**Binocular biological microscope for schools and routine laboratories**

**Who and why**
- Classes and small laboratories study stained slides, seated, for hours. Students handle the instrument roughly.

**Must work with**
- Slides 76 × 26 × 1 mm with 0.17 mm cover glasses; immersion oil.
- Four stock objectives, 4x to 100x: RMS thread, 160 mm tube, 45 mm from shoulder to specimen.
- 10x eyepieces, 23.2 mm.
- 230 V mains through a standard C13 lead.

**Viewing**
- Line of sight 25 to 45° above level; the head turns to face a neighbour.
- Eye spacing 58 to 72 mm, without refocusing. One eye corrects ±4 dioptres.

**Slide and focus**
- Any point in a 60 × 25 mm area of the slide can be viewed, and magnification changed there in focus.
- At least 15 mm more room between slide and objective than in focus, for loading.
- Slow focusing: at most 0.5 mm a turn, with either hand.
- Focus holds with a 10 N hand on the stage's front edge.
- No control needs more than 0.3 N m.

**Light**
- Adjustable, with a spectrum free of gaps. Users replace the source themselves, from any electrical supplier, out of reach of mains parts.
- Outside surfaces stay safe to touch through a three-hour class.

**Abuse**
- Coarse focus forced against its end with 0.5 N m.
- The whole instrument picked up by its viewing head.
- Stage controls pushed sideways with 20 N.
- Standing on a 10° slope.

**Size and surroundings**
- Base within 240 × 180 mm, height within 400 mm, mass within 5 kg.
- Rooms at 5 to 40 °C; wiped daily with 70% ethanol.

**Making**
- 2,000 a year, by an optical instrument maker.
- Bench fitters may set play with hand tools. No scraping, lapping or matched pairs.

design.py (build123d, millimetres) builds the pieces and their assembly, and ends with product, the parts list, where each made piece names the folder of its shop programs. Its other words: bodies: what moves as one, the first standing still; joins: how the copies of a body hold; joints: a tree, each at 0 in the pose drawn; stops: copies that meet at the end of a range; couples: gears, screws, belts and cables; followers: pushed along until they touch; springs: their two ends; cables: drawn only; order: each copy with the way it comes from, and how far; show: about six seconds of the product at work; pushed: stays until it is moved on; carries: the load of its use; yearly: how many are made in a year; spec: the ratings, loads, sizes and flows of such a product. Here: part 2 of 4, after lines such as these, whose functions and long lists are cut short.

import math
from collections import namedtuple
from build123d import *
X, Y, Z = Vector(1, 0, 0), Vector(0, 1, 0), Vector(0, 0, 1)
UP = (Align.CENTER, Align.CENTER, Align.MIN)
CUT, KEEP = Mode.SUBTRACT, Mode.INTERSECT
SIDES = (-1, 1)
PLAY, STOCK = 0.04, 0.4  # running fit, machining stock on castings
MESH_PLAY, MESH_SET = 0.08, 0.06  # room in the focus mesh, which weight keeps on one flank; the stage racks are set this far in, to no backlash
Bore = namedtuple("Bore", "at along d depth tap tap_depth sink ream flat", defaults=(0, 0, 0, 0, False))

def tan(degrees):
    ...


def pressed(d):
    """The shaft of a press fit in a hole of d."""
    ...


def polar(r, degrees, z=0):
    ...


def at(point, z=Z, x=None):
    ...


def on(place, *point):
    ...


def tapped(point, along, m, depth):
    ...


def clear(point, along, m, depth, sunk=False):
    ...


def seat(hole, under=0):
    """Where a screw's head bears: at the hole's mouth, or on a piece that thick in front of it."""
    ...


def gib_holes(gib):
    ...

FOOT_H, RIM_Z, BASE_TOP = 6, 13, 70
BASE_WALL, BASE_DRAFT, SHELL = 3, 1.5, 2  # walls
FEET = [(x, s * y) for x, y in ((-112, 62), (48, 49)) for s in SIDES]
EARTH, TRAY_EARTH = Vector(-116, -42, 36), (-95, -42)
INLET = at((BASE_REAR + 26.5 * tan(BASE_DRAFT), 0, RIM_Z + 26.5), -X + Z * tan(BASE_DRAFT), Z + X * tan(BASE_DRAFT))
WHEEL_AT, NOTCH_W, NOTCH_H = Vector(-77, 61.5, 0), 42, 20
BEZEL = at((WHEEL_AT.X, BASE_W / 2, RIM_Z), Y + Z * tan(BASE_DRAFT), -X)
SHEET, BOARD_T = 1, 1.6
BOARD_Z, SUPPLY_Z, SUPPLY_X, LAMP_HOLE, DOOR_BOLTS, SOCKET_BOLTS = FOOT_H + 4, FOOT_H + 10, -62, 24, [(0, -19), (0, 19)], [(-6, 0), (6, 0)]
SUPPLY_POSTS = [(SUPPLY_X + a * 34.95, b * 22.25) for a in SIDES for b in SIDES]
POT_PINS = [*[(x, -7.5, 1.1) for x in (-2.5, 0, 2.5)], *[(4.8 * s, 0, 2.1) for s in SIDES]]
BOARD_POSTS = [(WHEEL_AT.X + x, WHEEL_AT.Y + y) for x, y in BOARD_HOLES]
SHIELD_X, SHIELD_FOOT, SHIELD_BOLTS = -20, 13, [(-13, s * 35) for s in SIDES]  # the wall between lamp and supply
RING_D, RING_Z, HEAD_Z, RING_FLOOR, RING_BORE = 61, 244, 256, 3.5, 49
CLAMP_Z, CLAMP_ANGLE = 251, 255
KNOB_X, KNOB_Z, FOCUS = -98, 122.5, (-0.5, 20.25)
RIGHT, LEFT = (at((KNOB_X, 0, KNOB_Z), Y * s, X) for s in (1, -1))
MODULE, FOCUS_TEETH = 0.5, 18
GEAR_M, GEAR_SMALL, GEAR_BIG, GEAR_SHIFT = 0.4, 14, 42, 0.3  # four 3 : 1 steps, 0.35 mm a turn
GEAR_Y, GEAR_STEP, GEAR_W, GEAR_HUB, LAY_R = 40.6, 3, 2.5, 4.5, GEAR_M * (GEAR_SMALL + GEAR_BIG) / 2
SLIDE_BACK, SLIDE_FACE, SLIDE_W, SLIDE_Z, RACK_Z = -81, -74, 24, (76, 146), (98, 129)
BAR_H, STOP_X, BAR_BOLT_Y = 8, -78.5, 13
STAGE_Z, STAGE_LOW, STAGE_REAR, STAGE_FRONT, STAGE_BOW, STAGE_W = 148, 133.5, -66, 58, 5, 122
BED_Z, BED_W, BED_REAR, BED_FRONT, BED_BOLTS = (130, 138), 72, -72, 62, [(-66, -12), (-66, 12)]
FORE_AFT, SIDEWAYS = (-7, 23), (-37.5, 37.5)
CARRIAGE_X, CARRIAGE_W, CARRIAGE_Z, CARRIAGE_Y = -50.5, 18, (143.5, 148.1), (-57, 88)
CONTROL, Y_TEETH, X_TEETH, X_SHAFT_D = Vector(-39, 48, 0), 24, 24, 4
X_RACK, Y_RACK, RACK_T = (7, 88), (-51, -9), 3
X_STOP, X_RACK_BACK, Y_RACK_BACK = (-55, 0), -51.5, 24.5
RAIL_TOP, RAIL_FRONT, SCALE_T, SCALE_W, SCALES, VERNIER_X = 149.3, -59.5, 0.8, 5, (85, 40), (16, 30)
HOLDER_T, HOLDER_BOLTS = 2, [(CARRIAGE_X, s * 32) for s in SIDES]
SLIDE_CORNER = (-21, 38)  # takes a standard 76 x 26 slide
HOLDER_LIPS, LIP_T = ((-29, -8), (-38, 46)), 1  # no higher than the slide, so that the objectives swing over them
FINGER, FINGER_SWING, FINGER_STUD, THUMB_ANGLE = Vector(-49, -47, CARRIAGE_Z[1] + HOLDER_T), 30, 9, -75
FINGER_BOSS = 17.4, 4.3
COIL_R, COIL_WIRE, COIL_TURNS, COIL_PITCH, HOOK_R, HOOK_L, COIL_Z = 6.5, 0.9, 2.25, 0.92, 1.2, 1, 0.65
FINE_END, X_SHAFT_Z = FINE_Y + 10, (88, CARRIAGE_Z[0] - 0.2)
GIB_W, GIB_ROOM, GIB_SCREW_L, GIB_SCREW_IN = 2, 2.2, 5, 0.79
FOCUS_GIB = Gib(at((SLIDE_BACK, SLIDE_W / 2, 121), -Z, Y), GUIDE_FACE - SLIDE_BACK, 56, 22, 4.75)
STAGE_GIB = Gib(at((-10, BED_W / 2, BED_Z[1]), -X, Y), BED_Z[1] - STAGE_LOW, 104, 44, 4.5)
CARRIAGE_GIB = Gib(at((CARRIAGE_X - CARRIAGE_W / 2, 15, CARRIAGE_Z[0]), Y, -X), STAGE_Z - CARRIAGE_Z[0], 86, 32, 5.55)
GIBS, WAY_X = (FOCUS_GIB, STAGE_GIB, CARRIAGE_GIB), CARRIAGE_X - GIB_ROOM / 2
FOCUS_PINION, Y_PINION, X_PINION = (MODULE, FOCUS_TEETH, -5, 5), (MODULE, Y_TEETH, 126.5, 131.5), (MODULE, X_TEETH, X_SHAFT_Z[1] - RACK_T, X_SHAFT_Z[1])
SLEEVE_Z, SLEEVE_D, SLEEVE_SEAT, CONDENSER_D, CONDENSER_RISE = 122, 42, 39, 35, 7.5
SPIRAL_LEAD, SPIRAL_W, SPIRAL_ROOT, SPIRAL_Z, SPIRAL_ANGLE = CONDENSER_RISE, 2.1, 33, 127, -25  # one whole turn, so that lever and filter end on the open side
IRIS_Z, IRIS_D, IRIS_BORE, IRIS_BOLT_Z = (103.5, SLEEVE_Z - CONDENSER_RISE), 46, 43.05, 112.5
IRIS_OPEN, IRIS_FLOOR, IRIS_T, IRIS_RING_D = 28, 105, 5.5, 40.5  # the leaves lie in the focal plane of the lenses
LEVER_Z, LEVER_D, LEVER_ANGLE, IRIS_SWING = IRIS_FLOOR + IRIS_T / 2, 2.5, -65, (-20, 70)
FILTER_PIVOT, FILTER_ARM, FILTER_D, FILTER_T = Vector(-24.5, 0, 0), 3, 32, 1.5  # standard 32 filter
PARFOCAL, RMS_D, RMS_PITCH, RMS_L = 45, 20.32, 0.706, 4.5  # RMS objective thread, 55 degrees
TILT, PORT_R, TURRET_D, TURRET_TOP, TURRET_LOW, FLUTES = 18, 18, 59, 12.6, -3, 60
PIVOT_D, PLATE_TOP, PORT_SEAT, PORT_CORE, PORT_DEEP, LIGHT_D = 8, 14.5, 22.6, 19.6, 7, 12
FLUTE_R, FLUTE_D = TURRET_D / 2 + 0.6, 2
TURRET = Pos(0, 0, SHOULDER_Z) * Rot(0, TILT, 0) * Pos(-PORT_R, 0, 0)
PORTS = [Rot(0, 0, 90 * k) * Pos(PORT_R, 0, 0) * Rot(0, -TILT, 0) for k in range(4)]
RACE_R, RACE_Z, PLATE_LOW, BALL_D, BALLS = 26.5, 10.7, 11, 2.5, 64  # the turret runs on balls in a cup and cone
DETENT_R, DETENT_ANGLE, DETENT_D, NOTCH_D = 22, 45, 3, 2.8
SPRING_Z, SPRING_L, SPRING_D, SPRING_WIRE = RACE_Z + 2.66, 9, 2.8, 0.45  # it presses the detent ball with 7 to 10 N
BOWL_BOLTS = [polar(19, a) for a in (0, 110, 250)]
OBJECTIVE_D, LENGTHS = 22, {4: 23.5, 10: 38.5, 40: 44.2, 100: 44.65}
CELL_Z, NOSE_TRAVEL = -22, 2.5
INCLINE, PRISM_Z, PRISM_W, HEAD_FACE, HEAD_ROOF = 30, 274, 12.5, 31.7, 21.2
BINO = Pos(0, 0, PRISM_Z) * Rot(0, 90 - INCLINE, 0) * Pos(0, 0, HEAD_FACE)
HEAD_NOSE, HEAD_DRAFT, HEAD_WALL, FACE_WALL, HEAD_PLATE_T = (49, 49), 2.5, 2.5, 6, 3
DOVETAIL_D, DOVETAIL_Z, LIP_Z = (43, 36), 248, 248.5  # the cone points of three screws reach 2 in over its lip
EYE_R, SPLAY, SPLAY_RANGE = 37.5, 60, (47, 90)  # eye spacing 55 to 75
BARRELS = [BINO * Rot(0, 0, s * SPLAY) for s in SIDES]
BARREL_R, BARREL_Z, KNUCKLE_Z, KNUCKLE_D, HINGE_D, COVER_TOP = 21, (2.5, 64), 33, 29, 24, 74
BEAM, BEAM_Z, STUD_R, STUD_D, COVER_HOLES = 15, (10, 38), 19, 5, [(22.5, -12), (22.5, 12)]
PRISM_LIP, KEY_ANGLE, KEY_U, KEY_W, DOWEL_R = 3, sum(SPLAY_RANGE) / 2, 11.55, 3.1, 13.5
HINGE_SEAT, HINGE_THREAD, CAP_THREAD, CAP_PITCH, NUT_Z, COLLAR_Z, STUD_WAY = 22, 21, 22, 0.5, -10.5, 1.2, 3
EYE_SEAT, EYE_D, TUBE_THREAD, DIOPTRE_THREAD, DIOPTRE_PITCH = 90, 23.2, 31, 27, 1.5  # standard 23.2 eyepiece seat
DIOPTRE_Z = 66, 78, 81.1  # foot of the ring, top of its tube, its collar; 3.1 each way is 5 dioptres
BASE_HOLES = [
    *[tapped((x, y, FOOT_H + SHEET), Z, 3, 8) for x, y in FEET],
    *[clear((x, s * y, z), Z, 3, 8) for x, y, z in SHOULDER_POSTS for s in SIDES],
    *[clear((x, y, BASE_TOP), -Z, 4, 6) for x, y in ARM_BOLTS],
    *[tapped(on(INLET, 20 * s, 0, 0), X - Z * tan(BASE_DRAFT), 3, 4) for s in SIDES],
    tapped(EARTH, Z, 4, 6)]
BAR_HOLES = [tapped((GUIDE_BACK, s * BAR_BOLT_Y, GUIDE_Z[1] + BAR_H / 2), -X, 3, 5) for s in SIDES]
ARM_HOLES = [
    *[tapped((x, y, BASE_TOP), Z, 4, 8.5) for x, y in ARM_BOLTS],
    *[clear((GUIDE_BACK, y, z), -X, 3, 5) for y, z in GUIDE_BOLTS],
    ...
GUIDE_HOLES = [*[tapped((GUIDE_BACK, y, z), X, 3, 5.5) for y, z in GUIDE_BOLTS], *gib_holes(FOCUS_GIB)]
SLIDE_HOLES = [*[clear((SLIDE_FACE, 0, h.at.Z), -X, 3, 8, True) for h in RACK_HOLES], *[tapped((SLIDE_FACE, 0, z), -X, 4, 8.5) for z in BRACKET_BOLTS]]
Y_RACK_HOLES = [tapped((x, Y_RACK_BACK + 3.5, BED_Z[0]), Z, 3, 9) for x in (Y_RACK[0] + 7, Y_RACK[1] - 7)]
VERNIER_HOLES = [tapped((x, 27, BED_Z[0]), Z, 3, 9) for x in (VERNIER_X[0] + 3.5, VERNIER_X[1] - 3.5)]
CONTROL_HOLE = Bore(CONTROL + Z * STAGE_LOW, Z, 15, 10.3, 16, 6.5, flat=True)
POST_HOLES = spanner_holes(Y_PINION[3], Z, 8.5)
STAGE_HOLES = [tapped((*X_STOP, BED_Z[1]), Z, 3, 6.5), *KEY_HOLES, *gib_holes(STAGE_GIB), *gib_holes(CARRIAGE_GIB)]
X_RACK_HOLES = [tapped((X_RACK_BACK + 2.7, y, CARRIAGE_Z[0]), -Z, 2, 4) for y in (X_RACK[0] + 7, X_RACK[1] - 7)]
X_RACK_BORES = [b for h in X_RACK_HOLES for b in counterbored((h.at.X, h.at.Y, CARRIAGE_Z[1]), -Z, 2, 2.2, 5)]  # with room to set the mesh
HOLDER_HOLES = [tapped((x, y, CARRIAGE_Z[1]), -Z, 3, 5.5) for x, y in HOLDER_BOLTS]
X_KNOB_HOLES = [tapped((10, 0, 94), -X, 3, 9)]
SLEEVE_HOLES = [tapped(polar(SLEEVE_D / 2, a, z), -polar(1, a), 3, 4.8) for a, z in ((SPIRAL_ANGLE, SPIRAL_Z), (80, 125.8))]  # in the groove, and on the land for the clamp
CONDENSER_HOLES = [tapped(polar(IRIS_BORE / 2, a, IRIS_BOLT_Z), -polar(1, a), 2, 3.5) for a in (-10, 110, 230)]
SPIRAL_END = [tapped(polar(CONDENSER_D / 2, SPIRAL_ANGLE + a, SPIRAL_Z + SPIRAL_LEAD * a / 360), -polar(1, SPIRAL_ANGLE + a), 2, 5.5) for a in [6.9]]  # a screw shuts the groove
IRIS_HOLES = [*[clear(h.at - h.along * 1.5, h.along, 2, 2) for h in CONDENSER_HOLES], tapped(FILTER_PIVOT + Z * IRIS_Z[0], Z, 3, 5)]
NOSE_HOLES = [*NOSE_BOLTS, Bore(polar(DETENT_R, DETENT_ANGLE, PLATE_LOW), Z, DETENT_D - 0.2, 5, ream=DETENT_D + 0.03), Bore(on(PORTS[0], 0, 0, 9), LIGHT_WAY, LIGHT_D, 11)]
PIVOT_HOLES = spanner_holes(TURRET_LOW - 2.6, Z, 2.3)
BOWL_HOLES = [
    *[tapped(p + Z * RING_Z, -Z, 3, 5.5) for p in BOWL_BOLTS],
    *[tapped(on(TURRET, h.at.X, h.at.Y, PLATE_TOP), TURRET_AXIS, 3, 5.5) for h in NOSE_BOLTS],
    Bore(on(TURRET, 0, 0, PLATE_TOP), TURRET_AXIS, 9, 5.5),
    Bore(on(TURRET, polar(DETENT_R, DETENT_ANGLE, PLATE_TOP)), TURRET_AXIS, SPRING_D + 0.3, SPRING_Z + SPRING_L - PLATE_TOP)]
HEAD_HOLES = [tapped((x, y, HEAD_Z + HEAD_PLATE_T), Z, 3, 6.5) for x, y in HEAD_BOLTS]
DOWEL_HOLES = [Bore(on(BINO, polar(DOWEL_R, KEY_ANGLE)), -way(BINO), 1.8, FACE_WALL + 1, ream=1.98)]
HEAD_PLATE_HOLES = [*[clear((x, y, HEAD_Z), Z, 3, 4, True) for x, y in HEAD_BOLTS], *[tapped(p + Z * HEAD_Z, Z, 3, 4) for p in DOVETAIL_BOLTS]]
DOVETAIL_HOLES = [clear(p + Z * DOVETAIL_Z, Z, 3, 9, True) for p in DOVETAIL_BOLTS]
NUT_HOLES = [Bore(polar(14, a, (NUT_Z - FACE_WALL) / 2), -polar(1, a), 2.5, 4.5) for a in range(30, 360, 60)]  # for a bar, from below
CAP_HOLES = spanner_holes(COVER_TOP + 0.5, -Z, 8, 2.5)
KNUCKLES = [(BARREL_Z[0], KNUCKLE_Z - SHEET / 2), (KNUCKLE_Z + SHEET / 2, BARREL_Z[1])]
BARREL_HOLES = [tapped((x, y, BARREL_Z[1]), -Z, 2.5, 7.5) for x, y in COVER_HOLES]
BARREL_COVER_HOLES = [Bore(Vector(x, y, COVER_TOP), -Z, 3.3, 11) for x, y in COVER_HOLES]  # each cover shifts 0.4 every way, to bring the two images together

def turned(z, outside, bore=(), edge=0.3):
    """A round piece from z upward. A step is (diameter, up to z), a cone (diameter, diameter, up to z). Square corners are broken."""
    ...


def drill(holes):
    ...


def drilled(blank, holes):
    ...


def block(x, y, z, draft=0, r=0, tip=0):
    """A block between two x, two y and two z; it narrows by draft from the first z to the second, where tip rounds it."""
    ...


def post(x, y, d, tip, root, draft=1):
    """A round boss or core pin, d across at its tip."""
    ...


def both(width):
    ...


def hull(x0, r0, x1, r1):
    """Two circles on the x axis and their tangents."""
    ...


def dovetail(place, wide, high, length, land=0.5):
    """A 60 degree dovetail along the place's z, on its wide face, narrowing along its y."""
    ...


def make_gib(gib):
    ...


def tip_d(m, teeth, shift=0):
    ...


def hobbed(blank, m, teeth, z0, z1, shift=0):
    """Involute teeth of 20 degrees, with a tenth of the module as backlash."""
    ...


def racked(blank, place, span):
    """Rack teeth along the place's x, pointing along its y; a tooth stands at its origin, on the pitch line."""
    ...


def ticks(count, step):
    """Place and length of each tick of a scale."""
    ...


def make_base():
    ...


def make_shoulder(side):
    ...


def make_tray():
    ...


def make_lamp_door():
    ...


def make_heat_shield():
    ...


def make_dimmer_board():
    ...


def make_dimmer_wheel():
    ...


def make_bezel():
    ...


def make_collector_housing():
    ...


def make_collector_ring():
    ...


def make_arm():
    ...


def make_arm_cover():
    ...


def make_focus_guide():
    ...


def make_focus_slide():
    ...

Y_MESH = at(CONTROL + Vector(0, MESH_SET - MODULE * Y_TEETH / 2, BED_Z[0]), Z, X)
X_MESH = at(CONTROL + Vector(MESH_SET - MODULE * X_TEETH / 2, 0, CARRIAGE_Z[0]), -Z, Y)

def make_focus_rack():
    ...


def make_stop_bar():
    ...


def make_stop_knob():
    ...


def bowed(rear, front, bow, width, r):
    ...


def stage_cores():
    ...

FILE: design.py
def stage_casting():
    with BuildPart() as stage:
        with BuildSketch(Plane.XY.offset(STAGE_LOW)) as plan:
            add(bowed(STAGE_REAR, STAGE_FRONT, STAGE_BOW, STAGE_W, 4))
        extrude(amount=STAGE_Z + STOCK - STAGE_LOW, taper=1.2)
        fillet(stage.edges().group_by(Axis.Z)[-1], 2)
        add(extrude(plan.sketch, RAIL_TOP - STAGE_LOW, taper=1.2, mode=Mode.PRIVATE) & block((-90, RAIL_FRONT), both(140), (0, 160)))
        add(block((WAY_X - 6.8, WAY_X + 6.8), both(140), (STAGE_Z + 1, CARRIAGE_Z[0] + STOCK), 4), mode=CUT)
        add(stage_cores(), mode=CUT)
    return stage.part


RACK_WAY = (X_RACK_BACK - 0.5, X_MESH.position.X + 0.9), (X_RACK[0] + SIDEWAYS[0] - 4, 70), CARRIAGE_Z[0] - RACK_T - 0.4


def make_stage():
    with BuildPart() as stage:
        add(stage_casting())
        add(block((RAIL_FRONT, 90), both(140), (STAGE_Z, 160)), mode=CUT)
        add(dovetail(at((-80, GIB_ROOM / 2, BED_Z[1]), X, -Y), BED_W + GIB_ROOM, 6, 160, 0), mode=CUT)
        add(dovetail(at((WAY_X, -70, CARRIAGE_Z[0]), Y, -X), CARRIAGE_W + GIB_ROOM, 5, 140, 0), mode=CUT)
        add(block(*RACK_WAY[:2], (RACK_WAY[2], STAGE_Z), r=3), mode=CUT)
        drill([CONTROL_HOLE, *STAGE_HOLES])
    return stage.part


def stop_slot():
    return block((X_STOP[0] - 1.7, X_STOP[0] + 1.7), both(SIDEWAYS[1] - SIDEWAYS[0] + 3), (CARRIAGE_Z[0], CARRIAGE_Z[0] + 2.2), r=1.5)


def make_carriage():
    with BuildPart() as carriage:
        add(dovetail(at((CARRIAGE_X, CARRIAGE_Y[0], CARRIAGE_Z[0]), Y, -X), CARRIAGE_W, CARRIAGE_Z[1] - CARRIAGE_Z[0], CARRIAGE_Y[1] - CARRIAGE_Y[0]))
        add(stop_slot(), mode=CUT)
        drill(X_RACK_BORES + HOLDER_HOLES)
    return carriage.part


Y_RACK_BOLTS = [clear(h.at - Z * RACK_T, Z, 3, 4) for h in Y_RACK_HOLES]  # with room to set the mesh


def make_carriage_rack():
    blank = block((X_RACK_BACK, X_MESH.position.X + MODULE - MESH_SET), X_RACK, (CARRIAGE_Z[0] - RACK_T, CARRIAGE_Z[0]))
    return racked(drilled(blank, X_RACK_HOLES), X_MESH, [y - CONTROL.Y for y in X_RACK])


def make_stage_rack():
    blank = block(Y_RACK, (Y_RACK_BACK, Y_MESH.position.Y + MODULE - MESH_SET), (BED_Z[0] - RACK_T, BED_Z[0]))
    return racked(drilled(blank, Y_RACK_BOLTS), Y_MESH, [x - CONTROL.X for x in Y_RACK])


def make_control_post():
    outside = [(6, 104.2), (5.3, 105.4), (8 - 2 * PLAY, 131.5), (20, STAGE_LOW), (14.7, 135), (16, 138), (8, 139)]
    return drilled(turned(101.5, outside, [(X_SHAFT_D + 0.05, 139)], 0.2), POST_HOLES)


def stage_pinion_blank():
    return turned(106, [(pressed(10), 122), (10.5, Y_PINION[2]), (tip_d(MODULE, Y_TEETH), Y_PINION[3])], [(8, Y_PINION[3])], 0.15)


def make_stage_pinion():
    return hobbed(stage_pinion_blank(), *Y_PINION)


def carriage_pinion_blank():
    return turned(139, [(8, X_PINION[2]), (tip_d(MODULE, X_TEETH), X_PINION[3])], [(X_SHAFT_D - 0.03, X_PINION[3])], 0.15)


def make_carriage_pinion():
    return hobbed(carriage_pinion_blank(), *X_PINION)


def make_carriage_shaft():
    return turned(X_SHAFT_Z[0], [(X_SHAFT_D, X_SHAFT_Z[1])], edge=0)


def make_friction_disc():
    return turned(101.4, [(8, 101.9), (15, 105.4)], [(6, 105.4)], 0.15)


def make_stage_knob():
    return turned(106, [(24, 120), (24, 20, 122)], [(10, 122)], 0.5)


def make_carriage_knob():
    return drilled(turned(86, [(20, 101.3)], [(X_SHAFT_D + 0.05, 101.3)], 0.5), X_KNOB_HOLES)


def make_scale(length):
    with BuildPart() as strip:
        add(block((-2, length + 2), (0, SCALE_W), (0, SCALE_T)))
        add([block((u - 0.1, u + 0.1), (0, long), (SCALE_T - 0.3, SCALE_T)) for u, long in ticks(length, 1)], mode=CUT)
    return strip.part


VERNIER_Y, VERNIER_TOP, VERNIER_ZERO, VERNIER_TICKS = (22, STAGE_W / 2 + 0.4), 140.5, 18.5, ticks(10, 0.9)


def make_vernier():
    with BuildPart() as vernier:
        with BuildSketch(Plane.YZ.offset(VERNIER_X[0])) as bent:
            with Locations((VERNIER_Y[0], VERNIER_TOP)):
                for skin, mode in ((SHEET, Mode.ADD), (0, CUT)):
                    Rectangle(VERNIER_Y[1] - VERNIER_Y[0] + skin, VERNIER_TOP - BED_Z[0] + skin, align=(Align.MIN, Align.MAX), mode=mode)
            for k, r in ((0, 2 * SHEET), (1, SHEET)):
                fillet(bent.vertices().filter_by(lambda v: abs(v.X - VERNIER_Y[1] - r + SHEET) + abs(v.Y - BED_Z[0] + r - SHEET) < 0.01), r)
        extrude(amount=VERNIER_X[1] - VERNIER_X[0])
        face = VERNIER_Y[1] + SHEET
        add([Pos(VERNIER_ZERO + u, 0) * block(both(0.2), (face - 0.3, face), (VERNIER_TOP - long, VERNIER_TOP)) for u, long in VERNIER_TICKS], mode=CUT)
        drill([clear(h.at, -Z, 3, 2) for h in VERNIER_HOLES])
    return vernier.part


HOLDER_REAR = RAIL_FRONT + 0.5
COIL_ENDS = [polar(COIL_R, a) + polar(HOOK_R, a + b) for a, b in ((0, 90), (-360 * COIL_TURNS, -90))]
HOLDER_PIVOT = [Bore(FINGER - Z * HOLDER_T, Z, 3.5, 3, sink=4.6), Bore(FINGER + COIL_ENDS[0], -Z, 1.5, 3)]


def make_slide_holder():
    x, y = SLIDE_CORNER
    with BuildPart() as holder:
        with BuildSketch(Plane.XY.offset(CARRIAGE_Z[1])) as plate:
            Polygon((HOLDER_REAR, -60), (-44, -60), (-40, -54), (-40, -39), (x, -35), (x, -25), (-41, -15), (-41, 15), (x, 25), (x, y), (-8, y), (-8, y + 8), (HOLDER_REAR, y + 8), align=None)
            fillet(plate.vertices().filter_by(lambda v: (v.X, v.Y) != SLIDE_CORNER), 2)
            for d, places in ((3.4, HOLDER_BOLTS), (6, [(-50, 0)]), (2, [SLIDE_CORNER])):
                with Locations(*places):
                    Circle(d / 2, mode=CUT)
            with BuildLine(mode=Mode.PRIVATE):
                track = CenterArc((FINGER.X, FINGER.Y), FINGER_STUD, THUMB_ANGLE - 1, 2 - FINGER_SWING)
            SlotArc(track, 2.3, mode=CUT)
        extrude(amount=HOLDER_T)
        add(block(*HOLDER_LIPS, (CARRIAGE_Z[1] + LIP_T, FINGER.Z)), mode=CUT)
        add([block((HOLDER_REAR, HOLDER_REAR + long), (u - 0.1, u + 0.1), (FINGER.Z - 0.3, FINGER.Z)) for u, long in VERNIER_TICKS], mode=CUT)
        drill(HOLDER_PIVOT)
    return holder.part


def make_holder_screw():
    return turned(-6, [(3, -1), (2.3, 0), (7, 5.5)], edge=0.3)


def finger_outline():
    with BuildSketch() as sketch:
        with BuildLine():
            ThreePointArc((6, 3.5), (38, 9.5), (62, 30))
            ThreePointArc((62, 30), (64.8, 30.3), (65, 27.5))
            ThreePointArc((65, 27.5), (40, 3), (6, -5))
            Line((6, -5), (6, 3.5))
        make_face()
        with Locations(polar(14, THUMB_ANGLE)):
            SlotOverall(16, 5, rotation=THUMB_ANGLE)  # thumb lever
    return sketch.sketch


def finger_casting():
    d, top = FINGER_BOSS
    with BuildPart() as finger:
        add(post(0, 0, d, top, 0.1))
        fillet(finger.edges().group_by(Axis.Z)[-1], 2)
        for cut, keep, thick in ((15.5, Keep.BOTTOM, 1.5), (12, Keep.TOP, -2)):
            with BuildSketch(Plane.XY.offset(0.1)):
                add(finger_outline())
                split(bisect_by=Plane.YZ.offset(cut), keep=keep)
            extrude(amount=thick)
        add(block((15.5, 70), (-10, 40), (LIP_T - HOLDER_T, 1)), mode=CUT)  # the blade is as low as the holder's lips
        add(Rot(0, 0, THUMB_ANGLE) * block((13, 21.5), both(3.6), (0.1, top), 2, 1.6))  # thumb rest
        add(turned(0, [(14.8, 14.5, 2.8), (14.5, 13.5, top - 0.95)], [(6.8, 7.3, top - 0.95)], edge=0), mode=CUT)  # room for the spring
        add(Pos(polar(FINGER_STUD, THUMB_ANGLE)) * post(0, 0, 2, -1.7, 0.5, 0))
    return finger.part


def make_finger():
    return drilled(finger_casting(), FINGER_HOLES)


FINGER_HOLES = [Bore(Z * FINGER_BOSS[1], -Z, 4.3, 5.5, ream=4.5), Bore(COIL_ENDS[1] + Z * FINGER_BOSS[1], -Z, 1.5, 2)]


def make_finger_pivot(staked=True):
    tail = [(4.6, 3.48, 0.56 - HOLDER_T)] * staked
    return turned(-HOLDER_T - 0.2 * (not staked), [*tail, (3.48, 0), (4.5 - PLAY, FINGER_BOSS[1] + 0.1), (6.5, FINGER_BOSS[1] + 0.8)], edge=0.1)


def make_finger_spring():
    with BuildPart() as spring:
        with BuildLine() as path:
            coil = Helix(COIL_PITCH, COIL_PITCH * COIL_TURNS, COIL_R, (0, 0, COIL_Z), lefthand=True)
            for end, way, up in ((0, -1, -Z), (1, 1, Z)):
                t = (coil % end) * way
                side = (up - t * up.dot(t)).normalized()
                hook = TangentArc(coil @ end, coil @ end + (t + side) * HOOK_R, tangent=t)
                Line(hook @ 1, hook @ 1 + side * HOOK_L)
        wire = path.wires()[0]
        with BuildSketch(Plane(wire @ 0, z_dir=wire % 0)):
            Circle(COIL_WIRE / 2)
        sweep(path=wire)
    return spring.part


# Condenser
def make_condenser_sleeve():  # bonded with retaining compound, so that it keeps its bore
    return drilled(turned(SLEEVE_Z, [(SLEEVE_D, BED_Z[0]), (SLEEVE_SEAT - 0.02, BED_Z[1] - 1)], [(CONDENSER_D, BED_Z[1] - 1)]), SLEEVE_HOLES)


def make_spiral_screw():  # its plain end runs in the groove; taken out, it frees the condenser
    return turned((SPIRAL_ROOT - SLEEVE_D) / 2 + 0.05, [(SPIRAL_W - 0.1, -3.3), (3, -0.9), (2.3, 0), (5.5, 4)], edge=0.15)


SPIRAL_SPAN, CONDENSER_TOP, BARREL_D = (IRIS_Z[1] + 1.25, 129.5), STAGE_Z - 0.4 - CONDENSER_RISE, CONDENSER_D - PLAY
LENS_Z, LENS_CONE = 125, (28.4, 14.5)


def condenser_blank():
    outside = [(IRIS_BORE - PLAY, IRIS_Z[1]), (SPIRAL_ROOT - 0.4, IRIS_Z[1] + 2.5), (BARREL_D, SPIRAL_SPAN[1]), (29.6, 19, CONDENSER_TOP)]
    return turned(IRIS_FLOOR + IRIS_T, outside, [(30.1, LENS_Z), (*LENS_CONE, CONDENSER_TOP)])


def make_condenser_barrel():
    with BuildPart() as turn:
        with BuildSketch(Plane.XZ), Locations((SPIRAL_ROOT / 2 + 1, 0)):
            Rectangle(2, SPIRAL_W)
        sweep(path=Helix(SPIRAL_LEAD, SPIRAL_LEAD, CONDENSER_D / 2), is_frenet=True)
    with BuildPart() as barrel:
        add(condenser_blank())
        for z in (SPIRAL_SPAN[0], SPIRAL_SPAN[0] + SPIRAL_LEAD):
            add(Pos(0, 0, z) * Rot(0, 0, SPIRAL_ANGLE + 360 * (SPIRAL_SPAN[0] - SPIRAL_Z) / SPIRAL_LEAD) * turn.part, mode=CUT)
        drill(CONDENSER_HOLES + SPIRAL_END)
    return barrel.part


def lever_window():
    """Its ends stop the lever."""
    r = IRIS_RING_D / 2 + 0.05
    reach = r * math.cos(math.radians(IRIS_SWING[1] - IRIS_SWING[0]) / 2 + math.asin(LEVER_D / 2 / r))
    return at((0, 0, LEVER_Z), -Y, X) * block(both(60), both(LEVER_D + 1.2), (40, reach), 1) - post(0, 0, 2 * r, *IRIS_Z, 0)


def iris_casting():
    with BuildPart() as housing:
        add(post(0, 0, IRIS_D - 0.3, *IRIS_Z))
        add(post(FILTER_PIVOT.X, 0, 7, IRIS_Z[0], IRIS_Z[1]))
        add(turned(IRIS_Z[0], [(IRIS_OPEN, IRIS_OPEN + 0.2, IRIS_FLOOR), (IRIS_BORE - 2 * STOCK, IRIS_BORE - STOCK, IRIS_Z[1])], edge=0), mode=CUT)
        add(lever_window(), mode=CUT)
    return housing.part


def make_iris_housing():
    with BuildPart() as housing:
        add(iris_casting())
        add(post(0, 0, IRIS_BORE, IRIS_FLOOR, IRIS_Z[1], 0), mode=CUT)
        drill(IRIS_HOLES)
    return housing.part


def make_iris_lever():
    return turned(-3.5, [(2, -1), (1.5, 0), (LEVER_D, 13)], edge=0.2)


def make_filter_holder():
    low, top = IRIS_Z[0] - FILTER_ARM, IRIS_Z[0]
    with BuildPart() as holder:
        add(block((FILTER_PIVOT.X - 4, -17), both(10), (low, top), r=4))
        add(Rot(0, 0, -50) * block((17, 27), both(6), (low, top), r=2))
        add(Rot(0, 0, -50) * block((IRIS_D / 2 - 0.1, 25), both(3), (top, top + 2)))  # stop
        add(post(0, 0, 38, low, top, 0))
        add(turned(low, [(FILTER_D - 3, top - 1.8), (FILTER_D + 0.3, top)], edge=0), mode=CUT)
        add(post(FILTER_PIVOT.X, 0, 3.2, low, top, 0), mode=CUT)
    return holder.part


def make_filter():
    return turned(0, [(FILTER_D, FILTER_T)], edge=0)


# Nosepiece and objectives
def bowl_form(wall, floor):
    with BuildPart() as form:
        with BuildSketch(Plane.XZ):
            with BuildLine():
                side = TangentArc((RING_D / 2 - 0.2 - wall, RING_Z), (11, 223 + wall), tangent=(-tan(3), -1))
                Polyline(side @ 1, (0, 223 + wall), (0, RING_Z), side @ 0)
            make_face()
        revolve(axis=Axis.Z)
        split(bisect_by=Plane(TURRET).offset(PLATE_TOP + floor))
    return form.part


def bowl_core():
    return post(0, 0, LIGHT_D, 222, RING_Z, 3)


def bowl_casting(stock=STOCK):
    with BuildPart() as bowl:
        add(bowl_form(0, -stock))
        add(bowl_form(2.5, 3.5), mode=CUT)
        add([post(p.X, p.Y, 6.5, RING_Z, 220) & bowl_form(1, 1) for p in BOWL_BOLTS])
        detent = on(TURRET, polar(DETENT_R, DETENT_ANGLE, SPRING_Z + SPRING_L - 2))
        add(post(detent.X, detent.Y, 7, detent.Z + 5, 220) & bowl_form(1, 1))  # boss for the detent's spring
        add(bowl_core(), mode=CUT)
    return bowl.part


def make_nose_bowl():
    return drilled(bowl_casting(0), BOWL_HOLES)


def make_nose_plate():
    cone, rim = RACE_R - RACE_Z - BALL_D / 2 * (1 + math.sqrt(2)), RACE_Z + BALL_D + 0.1  # the 45 degree cone touches the balls
    return drilled(turned(PLATE_LOW, [(2 * (cone + PLATE_LOW), 2 * (cone + rim), rim), (54, PLATE_TOP), (8.95, PLATE_TOP + 5)], [(5, PLATE_TOP + 5)]), NOSE_HOLES)


def turret_blank():
    rim = (TURRET_D / 2 - PORT_R) * tan(TILT) - 1.3
    outside = [(2 * PORT_R + 2 * (TURRET_LOW + 1.3) / tan(TILT), TURRET_D, rim), (TURRET_D, 9), (TURRET_D - 1.2, TURRET_TOP)]
    return turned(TURRET_LOW, outside, [(PIVOT_D, RACE_Z), (2 * RACE_R + BALL_D, TURRET_TOP)])


def make_turret():
    with BuildPart() as turret:
        add(turret_blank())
        with PolarLocations(FLUTE_R, FLUTES, 180 / FLUTES):
            Cylinder(FLUTE_D / 2, TURRET_TOP, align=UP, mode=CUT)
        add([port * turned(-6, [(PORT_SEAT, 0), (RMS_D, PORT_DEEP - 1.5), (PORT_CORE, PORT_DEEP), (LIGHT_D, 18)], edge=0) for port in PORTS], mode=CUT)
        with Locations((0, 0, RACE_Z - NOTCH_D / 2)), PolarLocations(DETENT_R, 4, DETENT_ANGLE):
            Cone(0, NOTCH_D / 2, NOTCH_D / 2, align=UP, mode=CUT)  # click stops
    return turret.part


def make_turret_screw():
    return drilled(turned(TURRET_LOW - 2.6, [(13.5, TURRET_LOW - 0.6), (PIVOT_D - 0.1, PLATE_LOW), (4, PLATE_LOW + 1.3), (5, PLATE_TOP + 5)], edge=0.2), PIVOT_HOLES)


def make_detent_spring():
    return make_ring(SPRING_D, SPRING_D - 2 * SPRING_WIRE, SPRING_L)


# Head
def head_outline(inset):
    x, width = HEAD_NOSE
    with BuildSketch() as sketch:
        add(hull(0, RING_D / 2 - inset, x + 10, width / 2 - 1.2 - inset))
    return sketch.sketch


def head_form(wall, face):
    with BuildPart() as form:
        with BuildSketch(Plane.XY.offset(HEAD_Z + 0.3 - wall)):
            add(head_outline(wall))
        extrude(amount=70, taper=HEAD_DRAFT)
        split(bisect_by=Plane(on(BINO, wall - HEAD_ROOF, 0, 0), z_dir=(-tan(INCLINE), 0, 1)), keep=Keep.BOTTOM)
        split(bisect_by=Plane(BINO).offset(face), keep=Keep.BOTTOM)
        roof = max(form.faces().filter_by(GeomType.PLANE), key=lambda f: f.normal_at().Z)
        fillet(roof.edges().sort_by(Axis.X)[:-1], 5 - wall)
    return form.part


def head_casting(stock=STOCK):
    with BuildPart() as head:
        add(head_form(0, stock))
        add(head_form(HEAD_WALL, -FACE_WALL), mode=CUT)
        add([post(h.at.X, h.at.Y, 5.8, h.at.Z, 320) & head_form(1, -1) for h in HEAD_HOLES])
    return head.part


def stud_ways():
    return [Edge.make_three_point_arc(*[polar(STUD_R, s * a) for a in (SPLAY_RANGE[0], sum(SPLAY_RANGE) / 2, SPLAY_RANGE[1])]) for s in SIDES]


def make_head_housing():
    with BuildPart() as head:
        add(head_casting(0))
        add(BINO * post(0, 0, HINGE_SEAT, -FACE_WALL - 1, 1, 0), mode=CUT)
        with BuildSketch(Plane(BINO)):
            for arc in stud_ways():  # these grooves end the swing of the barrels
                SlotArc(arc, STUD_D)
        extrude(amount=-STUD_WAY, mode=CUT)
        drill(HEAD_HOLES + DOWEL_HOLES)
    return head.part


def make_head_plate():
    with BuildPart() as plate:
        with BuildSketch(Plane.XY.offset(HEAD_Z)):
            add(head_outline(HEAD_WALL + 0.5))
            split(bisect_by=Plane.YZ.offset(38), keep=Keep.BOTTOM)
            Rectangle(PRISM_W + 0.6, PRISM_W + 0.6, mode=CUT)
        extrude(amount=HEAD_PLATE_T)
        drill(HEAD_PLATE_HOLES)
    return plate.part


def make_dovetail_ring():
    return drilled(turned(DOVETAIL_Z, [(DOVETAIL_D[0], LIP_Z), (*DOVETAIL_D, LIP_Z + (DOVETAIL_D[0] - DOVETAIL_D[1]) / 2), (DOVETAIL_D[1], HEAD_Z)], [(15.1, DOVETAIL_Z + 4), (11.5, HEAD_Z)]), DOVETAIL_HOLES)


def make_clamp_screw():
    return turned(0, [(1, 4, 1.5), (4, 13.5), (3, 15), (5.5, 9.5, 18), (9.5, 26.5), (9.5, 7, 28)])


CAP_Z = BARREL_Z[1]
WINDOWS = [(s * KEY_ANGLE, z - 0.5, z + BEAM + 0.5) for s, z in zip(SIDES, BEAM_Z)]
WINDOW_U = 3


def hinge_blank():
    outside = [(HINGE_THREAD, -6.6), (19.7, -5), (HINGE_SEAT - PLAY, 0), (KNUCKLE_D, COLLAR_Z), (HINGE_D - PLAY, CAP_Z)]
    return turned(NUT_Z, outside, [(18.1, NUT_Z + 3.5), (16.5, BEAM_Z[0] - 1), (CAP_THREAD - CAP_PITCH, CAP_Z - 5), (CAP_THREAD, CAP_Z)], 0.2)


def keyways():
    """For the washer between the knuckles, and in the collar for the dowel that sets the windows to the prisms."""
    side = Rot(0, 0, KEY_ANGLE) * at((0, 0, 0), X, Y)
    return [side * block(both(w), z, (u, 16), r=1) for w, z, u in ((KEY_W, (KNUCKLE_Z - 2, CAP_Z + 2), KEY_U), (2.1, (-2, COLLAR_Z + 2), DOWEL_R - 1.1))]


def make_hinge_tube():
    with BuildPart() as tube:
        add(hinge_blank())
        add([Rot(0, 0, angle) * block((WINDOW_U, 15), both(30), (low, high)) for angle, low, high in WINDOWS] + keyways(), mode=CUT)
    return tube.part


def make_knuckle_washer():  # keyed to the tube, so that one barrel does not drag the other
    with BuildPart() as washer:
        with BuildSketch():
            Circle(KNUCKLE_D / 2)
            Circle(HINGE_D / 2 + 0.05, mode=CUT)
            with Locations((KEY_U + 1.1, 0)):
                Rectangle(2, KEY_W - 0.2)
        extrude(amount=SHEET)
    return washer.part


def make_hinge_nut():
    return drilled(turned(NUT_Z, [(28, -FACE_WALL)], [(HINGE_THREAD, -FACE_WALL)]), NUT_HOLES)


def make_hinge_cap():
    return drilled(turned(CAP_Z - 4.5, [(CAP_THREAD, CAP_Z - 1.2), (CAP_THREAD - 0.8, CAP_Z), (KNUCKLE_D, COVER_TOP + 0.5)]), CAP_HOLES)


def barrel_outline():
    return hull(16, 11.3, EYE_R, BARREL_R)


def barrel_cores(side):
    """The hollow of a barrel with its channel to the hinge, the hinge's bore, and the room for the other barrel's knuckle."""
    (low, high), floor, lip = BARREL_Z, BEAM_Z[side > 0] + STOCK, BEAM_Z[side > 0] + PRISM_LIP
    with BuildPart() as room:
        with BuildSketch(Plane.XY.offset(high)):
            add(hull(25, 7.4, EYE_R, BARREL_R - 2))
            with Locations(*COVER_HOLES):
                Circle(2.6, mode=CUT)
        extrude(amount=low + 2.5 - high, taper=1.3)
        split(bisect_by=Plane((EYE_R - 2, 0, low + 3), z_dir=(-1, 0, 1.1)))
        add(block((0, 26), both(BEAM + 3.1), (high, lip), 1.3))
        add(block((0, 25), both(BEAM - STOCK), (lip + 1, floor), 3))
        add(block((0, 70), both(2 + 2 * floor * tan(1.3)), (0, floor), 1.3), mode=CUT)  # a rib carries the seat of the prisms on outward
    return [room.part, post(0, 0, HINGE_D - 2.2, *KNUCKLES[side > 0], 1.3), post(0, 0, KNUCKLE_D + 0.8, KNUCKLE_Z + side * SHEET / 2, BARREL_Z[side < 0], 1.3)]


def barrel_casting(side):
    (low, high), (room, bore, relief) = BARREL_Z, barrel_cores(side)
    with BuildPart() as barrel:
        with BuildSketch(Plane.XY.offset(high)):
            add(barrel_outline())
        extrude(amount=low - high, taper=0.7)
        with BuildSketch(Plane.XY.offset(high)):
            offset(barrel_outline(), 0.4)
        extrude(amount=-5, taper=1.5)  # band under the cover
        split(bisect_by=Plane((EYE_R - 2, 0, low), z_dir=(-1, 0, 1.1)))
        add(relief, mode=CUT)
        add(post(0, 0, KNUCKLE_D - 0.7, *KNUCKLES[side > 0], 0.7))
        add([room, bore], mode=CUT)
        add(post(STUD_R, 0, STUD_D - 0.3, 0.5 - STUD_WAY, low + 0.5, 1.5))
    return barrel.part


def prism_seat(side):  # floor and sides for the glass bar, true to the hinge's bore
    return block((-BEAM / 2, EYE_R + 1.5), both(BEAM + 0.1), (BEAM_Z[side > 0], BARREL_Z[1]), r=6.5)


def make_barrel(side):
    with BuildPart() as barrel:
        add(barrel_casting(side))
        add([post(0, 0, HINGE_D, *BARREL_Z, 0), prism_seat(side)], mode=CUT)
        drill(BARREL_HOLES)
    return barrel.part


def cover_core():
    return post(EYE_R, 0, TUBE_THREAD - 2.4, COVER_TOP, BARREL_Z[1], 3)


def barrel_cover_casting():
    with BuildPart() as cover:
        with BuildSketch(Plane.XY.offset(BARREL_Z[1])):
            add(barrel_outline())
        extrude(amount=COVER_TOP - BARREL_Z[1], taper=1.5)
        fillet(cover.edges().group_by(Axis.Z)[-1], 1)
        with BuildSketch(Plane.XY.offset(BARREL_Z[1])):
            add(hull(25, 7, EYE_R, BARREL_R - 2.5))
            with Locations(*COVER_HOLES):
                Circle(2.6, mode=CUT)
        extrude(amount=5, taper=4, mode=CUT)
        add([post(0, 0, KNUCKLE_D + 1.5, BARREL_Z[1], COVER_TOP, 2), cover_core()], mode=CUT)
    return cover.part


def make_barrel_cover():
    with BuildPart() as cover:
        add(barrel_cover_casting())
        add(post(EYE_R, 0, TUBE_THREAD, BARREL_Z[1], COVER_TOP, 0), mode=CUT)
        drill(BARREL_COVER_HOLES)
    return cover.part


TUBE_STUD = [(TUBE_THREAD, COVER_TOP - 1.5), (TUBE_THREAD - 1.3, COVER_TOP)]


def make_eyepiece_tube():
    return turned(COVER_TOP - 5, [*TUBE_STUD, (32.5, COVER_TOP + 1.5), (28.5, EYE_SEAT)], [(EYE_D, EYE_SEAT)])


def make_dioptre_tube():
    return turned(COVER_TOP - 5, [*TUBE_STUD, (32.5, DIOPTRE_Z[1])], [(DIOPTRE_THREAD, DIOPTRE_Z[1])])


def make_dioptre_ring():  # it carries the eyepiece in and out
    return turned(DIOPTRE_Z[0], [(DIOPTRE_THREAD, DIOPTRE_Z[2] - 2.3), (25, DIOPTRE_Z[2]), (31.5, EYE_SEAT)], [(EYE_D, EYE_SEAT)])


def make_eyepiece_barrel():
    return turned(-20, [(EYE_D - 0.05, 0), (30.5, 15), (26.5, 18), (29, 21)], [(21, -16), (20.5, -9), (18.1, 17.5), (16.4, 19.5), (16.4, 22, 21)])


def make_field_stop():
    return turned(-22, [(23, -20), (20.2, -19.1), (21, -16.5), (19.8, -10)], [(18.1, -18), (16.8, -10.8), (14, -10)], 0.2)


# Bought parts
def make_lens(d, edge, top, bottom=0):
    """A lens on its rim, each face bulging so far."""
    r = d / 2 - min(0.8, d / 10)
    with BuildPart() as lens:
        with BuildSketch(Plane.XZ):
            with BuildLine():
                for z, bulge in ((0, -bottom), (edge, top)):
                    TangentArc((0, z + bulge), (r, z), tangent=(1, 0)) if bulge else Line((0, z), (r, z))
                Polyline((r, 0), (d / 2 - 0.1, 0), (d / 2, 0.1), (d / 2, edge - 0.1), (d / 2 - 0.1, edge), (r, edge))
                Line((0, -bottom), (0, edge + top))
            make_face()
        revolve(axis=Axis.Z)
    return lens.part


def make_upper_lens():
    """More than half a ball, bevelled to its seat."""
    with BuildPart() as lens:
        with Locations((0, 0, CONDENSER_TOP - 5.3)):
            Sphere(9)
        add(turned(LENS_Z, [(*[d - 0.05 for d in LENS_CONE], CONDENSER_TOP)], edge=0), mode=KEEP)
    return lens.part


def make_objective(power):
    collar = [(OBJECTIVE_D, -9.5), (OBJECTIVE_D - 0.8, -8.5), (OBJECTIVE_D, 0), (RMS_D - 1, 1.1), (RMS_D, RMS_L)]
    if power == 4:
        return turned(-LENGTHS[4], [(17.5, -13), *collar], [(11, -9), (12.6, RMS_L)])
    if power == 10:
        return turned(-LENGTHS[10], [(10, 16, -35.5), (16, 20.5, -34), (20.5, -13), *collar], [(6.5, -37.5), (8.1, -28), (11, RMS_L)])
    return turned(-42, [(16.5, 20.5, -40), (20.5, -35), (19.8, -34), (20.5, -13), *collar], [(14, CELL_Z), (16.5, CELL_Z + 2 + NOSE_TRAVEL), (9, RMS_L)])


def make_lens_cell(power):
    tip, (d, edge, bulge) = -LENGTHS[power], FRONT_LENSES[power]
    return turned(tip, [(5, 14 - PLAY, -42), (14 - PLAY, CELL_Z), (16, CELL_Z + 2)], [(d, tip + edge), (d, 9, -41), (9, CELL_Z + 2)], 0.2)


FRONT_LENSES = {40: (3, 1.4, 0.4), 100: (2.4, 0.45, 0.75)}


def make_iris():
    top = IRIS_FLOOR + IRIS_T
    return turned(IRIS_FLOOR, [(IRIS_BORE - 0.05, top)], [(IRIS_OPEN, IRIS_FLOOR + 1), (IRIS_RING_D + 0.1, top - 1), (IRIS_OPEN, top)]) - lever_window()


def make_iris_ring():
    return drilled(Pos(0, 0, IRIS_FLOOR + 1.05) * make_ring(IRIS_RING_D, IRIS_OPEN + 2, IRIS_T - 2.1), [LEVER_HOLE])


LEVER_HOLE = tapped(polar(IRIS_RING_D / 2, LEVER_ANGLE, LEVER_Z), -polar(1, LEVER_ANGLE), 2, 4)


def make_prism(width, *corners):
    with BuildPart() as prism:
        with BuildSketch(Plane.XZ):
            Polygon(*corners, align=None)
        extrude(amount=width / 2, both=True)
    return prism.part


def make_screw(kind, m, length):
    """ISO 4762 cap, ISO 7045 pan, ISO 10642 countersunk, ISO 4026 and 4027 (cone) set screws, tapping screws and threaded rod."""
    wide = 5.6 if round(m) == 3 else 2 * m
    head = {"cap": [(1.5 * m + 1, m)], "pan": [(wide, 0.36 * m), (wide, 0.58 * wide, 0.79 * m)]}.get(kind, [])
    shank = [(m, -0.62 * m), (m, 2.24 * m, 0)] if kind == "sunk" else [(m, 0)]
    point = (m / 4, m, 0.375 * m - length) if kind == "cone" else (0.77 * m, m, 0.12 * m - length)
    with BuildPart() as screw:
        add(turned(-length, [point, *shank, *head], edge=0))
        with BuildSketch(Plane.XY.offset(head[-1][-1] if head else 0)):
            if kind == "pan":
                Rectangle(m, 0.2 * m)
                Rectangle(0.2 * m, m)
            else:
                RegularPolygon((0.42 if kind == "cap" else 0.26) * m, 6, major_radius=False)
        extrude(amount=-0.45 * m, mode=Mode.PRIVATE if kind == "rod" else CUT)
    return screw.part


def make_ring(outer, bore, high):
    return turned(0, [(outer, high)], [(bore, high)], 0)


def make_wave_washer(outer, bore, thick, high):
    wave = lambda d: Edge.make_spline([polar(d / 2, a, (high - thick) / 2 * (1 + math.cos(math.radians(3 * a)))) for a in range(0, 360, 10)], periodic=True)
    with BuildPart() as washer:
        extrude(Face.make_surface_from_curves(wave(bore), wave(outer)), amount=thick, dir=Z)
    return washer.part

def make_inlet():
    with BuildPart() as inlet:
        with BuildSketch():
            Polygon((25, -3), (25, 3), (15.5, 25.75), (-15.5, 25.75), (-25, 3), (-25, -3), (-15.5, -25.75), (15.5, -25.75), align=None)
        extrude(amount=3)
        add(block(both(27.1), both(47.1), (0, -24), r=2.3))
        add([block(both(24.6), (-21.8, -5.2), (3, -13.5), r=3), block(both(19.2), (7.5, 20.5), (3, -6)), block(both(24), (-3.7, 4.3), (3, 2.5))], mode=CUT)
        add([block((x - 1, x + 1), (y - 2, y + 2), (-14, 1.5)) for x, y in INLET_TABS[:3]])  # C14 pins
        add([block((x - 0.4, x + 0.4), (y - 2.4, y + 2.4), (-24, -32)) for x, y in INLET_TABS])
        drill([clear((20 * s, 0, 3), -Z, 3, 4, True) for s in SIDES])
    return inlet.part


INLET_TABS = [(-7, -15.5), (7, -15.5), (0, -11.5), (-4, 10.5), (4, 10.5), (-4, 17.5), (4, 17.5)]  # live, neutral, earth, switch in, switch out


def make_power_supply():
    with BuildPart() as supply:
        add(block(both(76.2), both(50.8), (0, BOARD_T)))
        add([block((-3, 18), (-12, 16), (BOARD_T, 25), r=3), block((-25.5, -15.5), (-16, -4), (BOARD_T, 18))])
        add([post(x, y, d, z, BOARD_T, 0) for x, y, d, z in ((-12, 10, 13, 23.5), (24, -8.6, 8.4, 19), (24, 8.6, 8.4, 19))])
        add([block((s * 32, s * 38), both(12), (BOARD_T, 11)) for s in SIDES])  # mains plug at -x, output at +x
        add([post(x - SUPPLY_X, y, 3.2, 0, BOARD_T, 0) for x, y in SUPPLY_POSTS], mode=CUT)
    return supply.part


def make_pot_body():
    with BuildPart() as pot:
        add([block(both(9.5), (-5.6, 5), (0, 10), r=0.8), block(both(8.5), (-7.8, -3.3), (4.2, 5.8)), post(0, 0, 7, 15, 10, 0)])
        with Locations(*[(x, y, -3.5) for x, y, d in POT_PINS[:3]]):
            Box(0.9, 0.5, 8.5, align=UP)
        with Locations(*[(x, y, -3.5) for x, y, d in POT_PINS[3:]]):
            Box(0.8, 1.8, 13.5, align=UP)
        add(post(0, 0, 6.12, 8, 15, 0), mode=CUT)
    return pot.part


def make_pot_shaft():
    with BuildPart() as shaft:
        add(turned(8.2, [(6, 25)]))
        add(block(both(8), (1.5, 4), (18, 25)), mode=CUT)
    return shaft.part


def make_lamp_socket():
    with BuildPart() as socket:
        add(turned(0, [(17, 8)]))
        add([post(x, y, 2, 0, 8, 0) for x, y in SOCKET_BOLTS] + [post(0, 2 * s, 0.75, 1.5, 8, 0) for s in SIDES], mode=CUT)  # G4: pins 4 apart
    return socket.part


def make_bulb():
    with BuildPart() as bulb:
        add(turned(15, [(4, 9, 17), (9, 27), (9, 2, 31)], edge=0))
        add(block(both(3), both(8.5), (8, 17)))
        add([post(0, 2 * s, 0.72, 1.5, 9, 0) for s in SIDES])
    return bulb.part


def make_earth_tag():
    with BuildPart() as tag:
        with BuildSketch():
            add(hull(0, 3.5, 12.25, 1.75))
            Circle(2.15, mode=CUT)
        extrude(amount=0.3)
    return tag.part


def make_ball(d):
    with BuildPart() as ball:
        Sphere(d / 2)
    return ball.part


def make_rocker():
    return Pos(0, 14, 2) * Rot(0, -9, 0) * make_prism(12.6, (-8.8, 3.2), (-8.2, -3), (8.2, -3), (8.8, 3.2), (0, 1.8))


def make_foot():
    with BuildPart() as foot:
        add(turned(-FOOT_H, [(10, 12, 0)], [(6.8, -2.2), (3.3, 0)], 0))
        fillet(foot.edges().group_by(Axis.Z)[0].sort_by(SortBy.RADIUS)[-1], 0.8)
    return foot.part


def make_clinch_nut(m):
    shank, wide, high = {3: (4.2, 6.3, 1.5), 4: (5.4, 7.9, 2)}[m]
    return turned(-0.9, [(shank, 0), (wide, high)], [(m, high)], 0)


# Places
DIMMER, LAMP, STAGE_CONTROL = Pos(WHEEL_AT + Z * (BOARD_Z + BOARD_T)), Pos(0, 0, FOOT_H), Pos(CONTROL)
EARTHS = [at(EARTH, -Z, X), Pos(*TRAY_EARTH, FOOT_H + SHEET + 2)]  # base and tray each have their own, on bare metal
KNOBS, FINES = [LEFT, RIGHT], [LEFT * Pos(0, 0, -0.2), RIGHT]  # the fine washer draws the left hub against its coarse knob
GEARS = [RIGHT * Pos(-LAY_R * (k % 2 == 0), 0, GEAR_Y + k * GEAR_STEP) for k in range(4)]  # three gear pinions, then the sun pinion
WHEELS = [place * Rot(0, 0, 180 / GEAR_BIG) for place in (RIGHT * Pos(0, 0, GEAR_Y), *[g * Pos(0, 0, GEAR_STEP) for g in GEARS[:3]])]  # the output wheel, then three more
STOP_TIP = SLIDE_Z[1] + FOCUS[1]
CLAMP_TIP = DOVETAIL_D[0] / 2 - (CLAMP_Z - LIP_Z) + 0.5
TURNED = TURRET * Rot(0, 0, 45)
OBJECTIVES = [TURNED * port for port in PORTS]  # 4x, 10x, 40x, 100x
DETENT, DETENT_DROP = TURRET * Pos(polar(DETENT_R, DETENT_ANGLE)), round(NOTCH_D / 2 - DETENT_D / 2 * (math.sqrt(2) - 1), 2)
BEAMS = [barrel * Pos(0, 0, z) for barrel, z in zip(BARRELS, BEAM_Z)]
TUBES = [barrel * Pos(EYE_R, 0, 0) for barrel in BARRELS]
EYEPIECES = [tube * Pos(0, 0, EYE_SEAT) for tube in TUBES]

if __name__ == "__main__":
    cap, pan, sunk, grub, cone, rod = (lambda m, length, kind=kind: make_screw(kind, m, length) for kind in ("cap", "pan", "sunk", "set", "cone", "rod"))
    cube, corner = block(both(BEAM), both(BEAM), (0, BEAM)), make_prism(BEAM, (-BEAM / 2, 0), (BEAM / 2, 0), (BEAM / 2, BEAM))
    assembly = Compound(children=[
        Location() * make_base(),  # Base-1
        Location() * make_shoulder(-1),  # Left shoulder-1
        Location() * make_shoulder(1),  # Right shoulder-1
        *[seat(h) * pan(2.9, 13) for h in BASE_HOLES[4:8]],  # Shoulder screw
        Location() * make_tray(),  # Tray-1
        *[Pos(x, y, FOOT_H) * make_foot() for x, y in FEET],  # Foot
        *[seat(h, SHEET + 2.2) * pan(3, 10) for h in BASE_HOLES[:4]],  # Foot screw
        INLET * make_inlet(),  # Mains inlet-1
        INLET * make_rocker(),  # Rocker-1
        *[INLET * Pos(20 * s, 0, 3) * sunk(3, 6) for s in SIDES],  # Inlet screw
        Pos(*TRAY_EARTH, FOOT_H + SHEET) * make_clinch_nut(4),  # Earth nut-1
        *[place * make_earth_tag() for place in EARTHS],  # Earth tag
        *[place * Pos(0, 0, 0.3) * make_ring(7.6, 4.1, 0.9) for place in EARTHS],  # Earth washer
        EARTHS[0] * Pos(0, 0, 1.2) * pan(4, 6),  # Earth screw-1
        EARTHS[1] * Pos(0, 0, 1.2) * pan(4, 5),  # Tray earth screw-1
        *[Pos(x, y, FOOT_H) * make_ring(4.2, 3, SUPPLY_Z - FOOT_H) for x, y in SUPPLY_POSTS],  # Supply standoff
        *[Pos(x, y, FOOT_H) * make_ring(4.2, 3, 4) for x, y in BOARD_POSTS],  # Board standoff
        Pos(SUPPLY_X, 0, SUPPLY_Z) * make_power_supply(),  # Power supply-1
        DIMMER * Pos(0, 0, -BOARD_T) * make_dimmer_board(),  # Dimmer board-1
        *[Pos(x, y, z + BOARD_T) * pan(3, 5) for posts, z in ((SUPPLY_POSTS, SUPPLY_Z), (BOARD_POSTS, BOARD_Z)) for x, y in posts],  # Board screw
        DIMMER * make_pot_body(),  # Potentiometer-1
        DIMMER * make_pot_shaft(),  # Potentiometer shaft-1
        DIMMER * make_dimmer_wheel(),  # Dimmer wheel-1
        BEZEL * make_bezel(),  # Bezel-1
        Location() * make_heat_shield(),  # Heat shield-1
        *[Pos(x, y, FOOT_H + n * SHEET) * make_clinch_nut(3) for n, bolts in ((1, DOOR_BOLTS), (2, SHIELD_BOLTS)) for x, y in bolts],  # Clinch nut
        *[at((x, y, FOOT_H), -Z) * pan(3, 5) for x, y in SHIELD_BOLTS],  # Shield screw
        Pos(0, 0, FOOT_H - SHEET) * make_lamp_door(),  # Lamp door-1
        *[at((x, y, FOOT_H - SHEET), -Z) * pan(3, 5) for x, y in DOOR_BOLTS],  # Door screw
        LAMP * make_lamp_socket(),  # Lamp socket-1
        *[at((x, y, FOOT_H - SHEET), -Z) * pan(2, 6) for x, y in SOCKET_BOLTS],  # Socket screw
        LAMP * make_bulb(),  # Bulb-1
        Location() * make_collector_housing(),  # Collector housing-1
        Pos(0, 0, 87.5) * make_lens(40, 4.6, 4.4, 1.4),  # Collector lens-1
        Location() * make_collector_ring(),  # Collector ring-1
        Location() * make_arm(),  # Arm-1
        *[seat(h, 3.5) * cap(4, 10) for h in ARM_HOLES[:4]],  # Arm screw
        Location() * make_arm_cover(),  # Arm cover-1
        *[seat(h, SHELL) * pan(3, 8) for h in ARM_HOLES[8:10]],  # Cover screw
        Location() * make_focus_guide(),  # Focus guide-1
        *[seat(h, 3.5) * cap(3, 8) for h in GUIDE_HOLES[:4]],  # Guide screw
        FOCUS_GIB.place * make_gib(FOCUS_GIB),  # Focus gib-1
        STAGE_GIB.place * make_gib(STAGE_GIB),  # Stage gib-1
        CARRIAGE_GIB.place * make_gib(CARRIAGE_GIB),  # Carriage gib-1
        *[seat(h, GIB_SCREW_L - GIB_SCREW_IN - gib.wall) * cone(2.5, GIB_SCREW_L) for gib in GIBS for h in gib_holes(gib)],  # Gib screw
        Location() * make_focus_slide(),  # Focus slide-1
        Location() * make_focus_rack(),  # Focus rack-1
        *[seat(h) * sunk(3, 12) for h in SLIDE_HOLES[:2]],  # Focus rack screw
        Location() * make_stop_bar(),  # Stop bar-1
        *[seat(h, 11.5) * cap(3, 16) for h in BAR_HOLES],  # Bar screw
        Pos(STOP_X, 0, STOP_TIP + 28) * rod(3, 28),  # Stop screw-1
        Pos(STOP_X, 0, STOP_TIP + 22) * make_stop_knob(),  # Stop knob-1
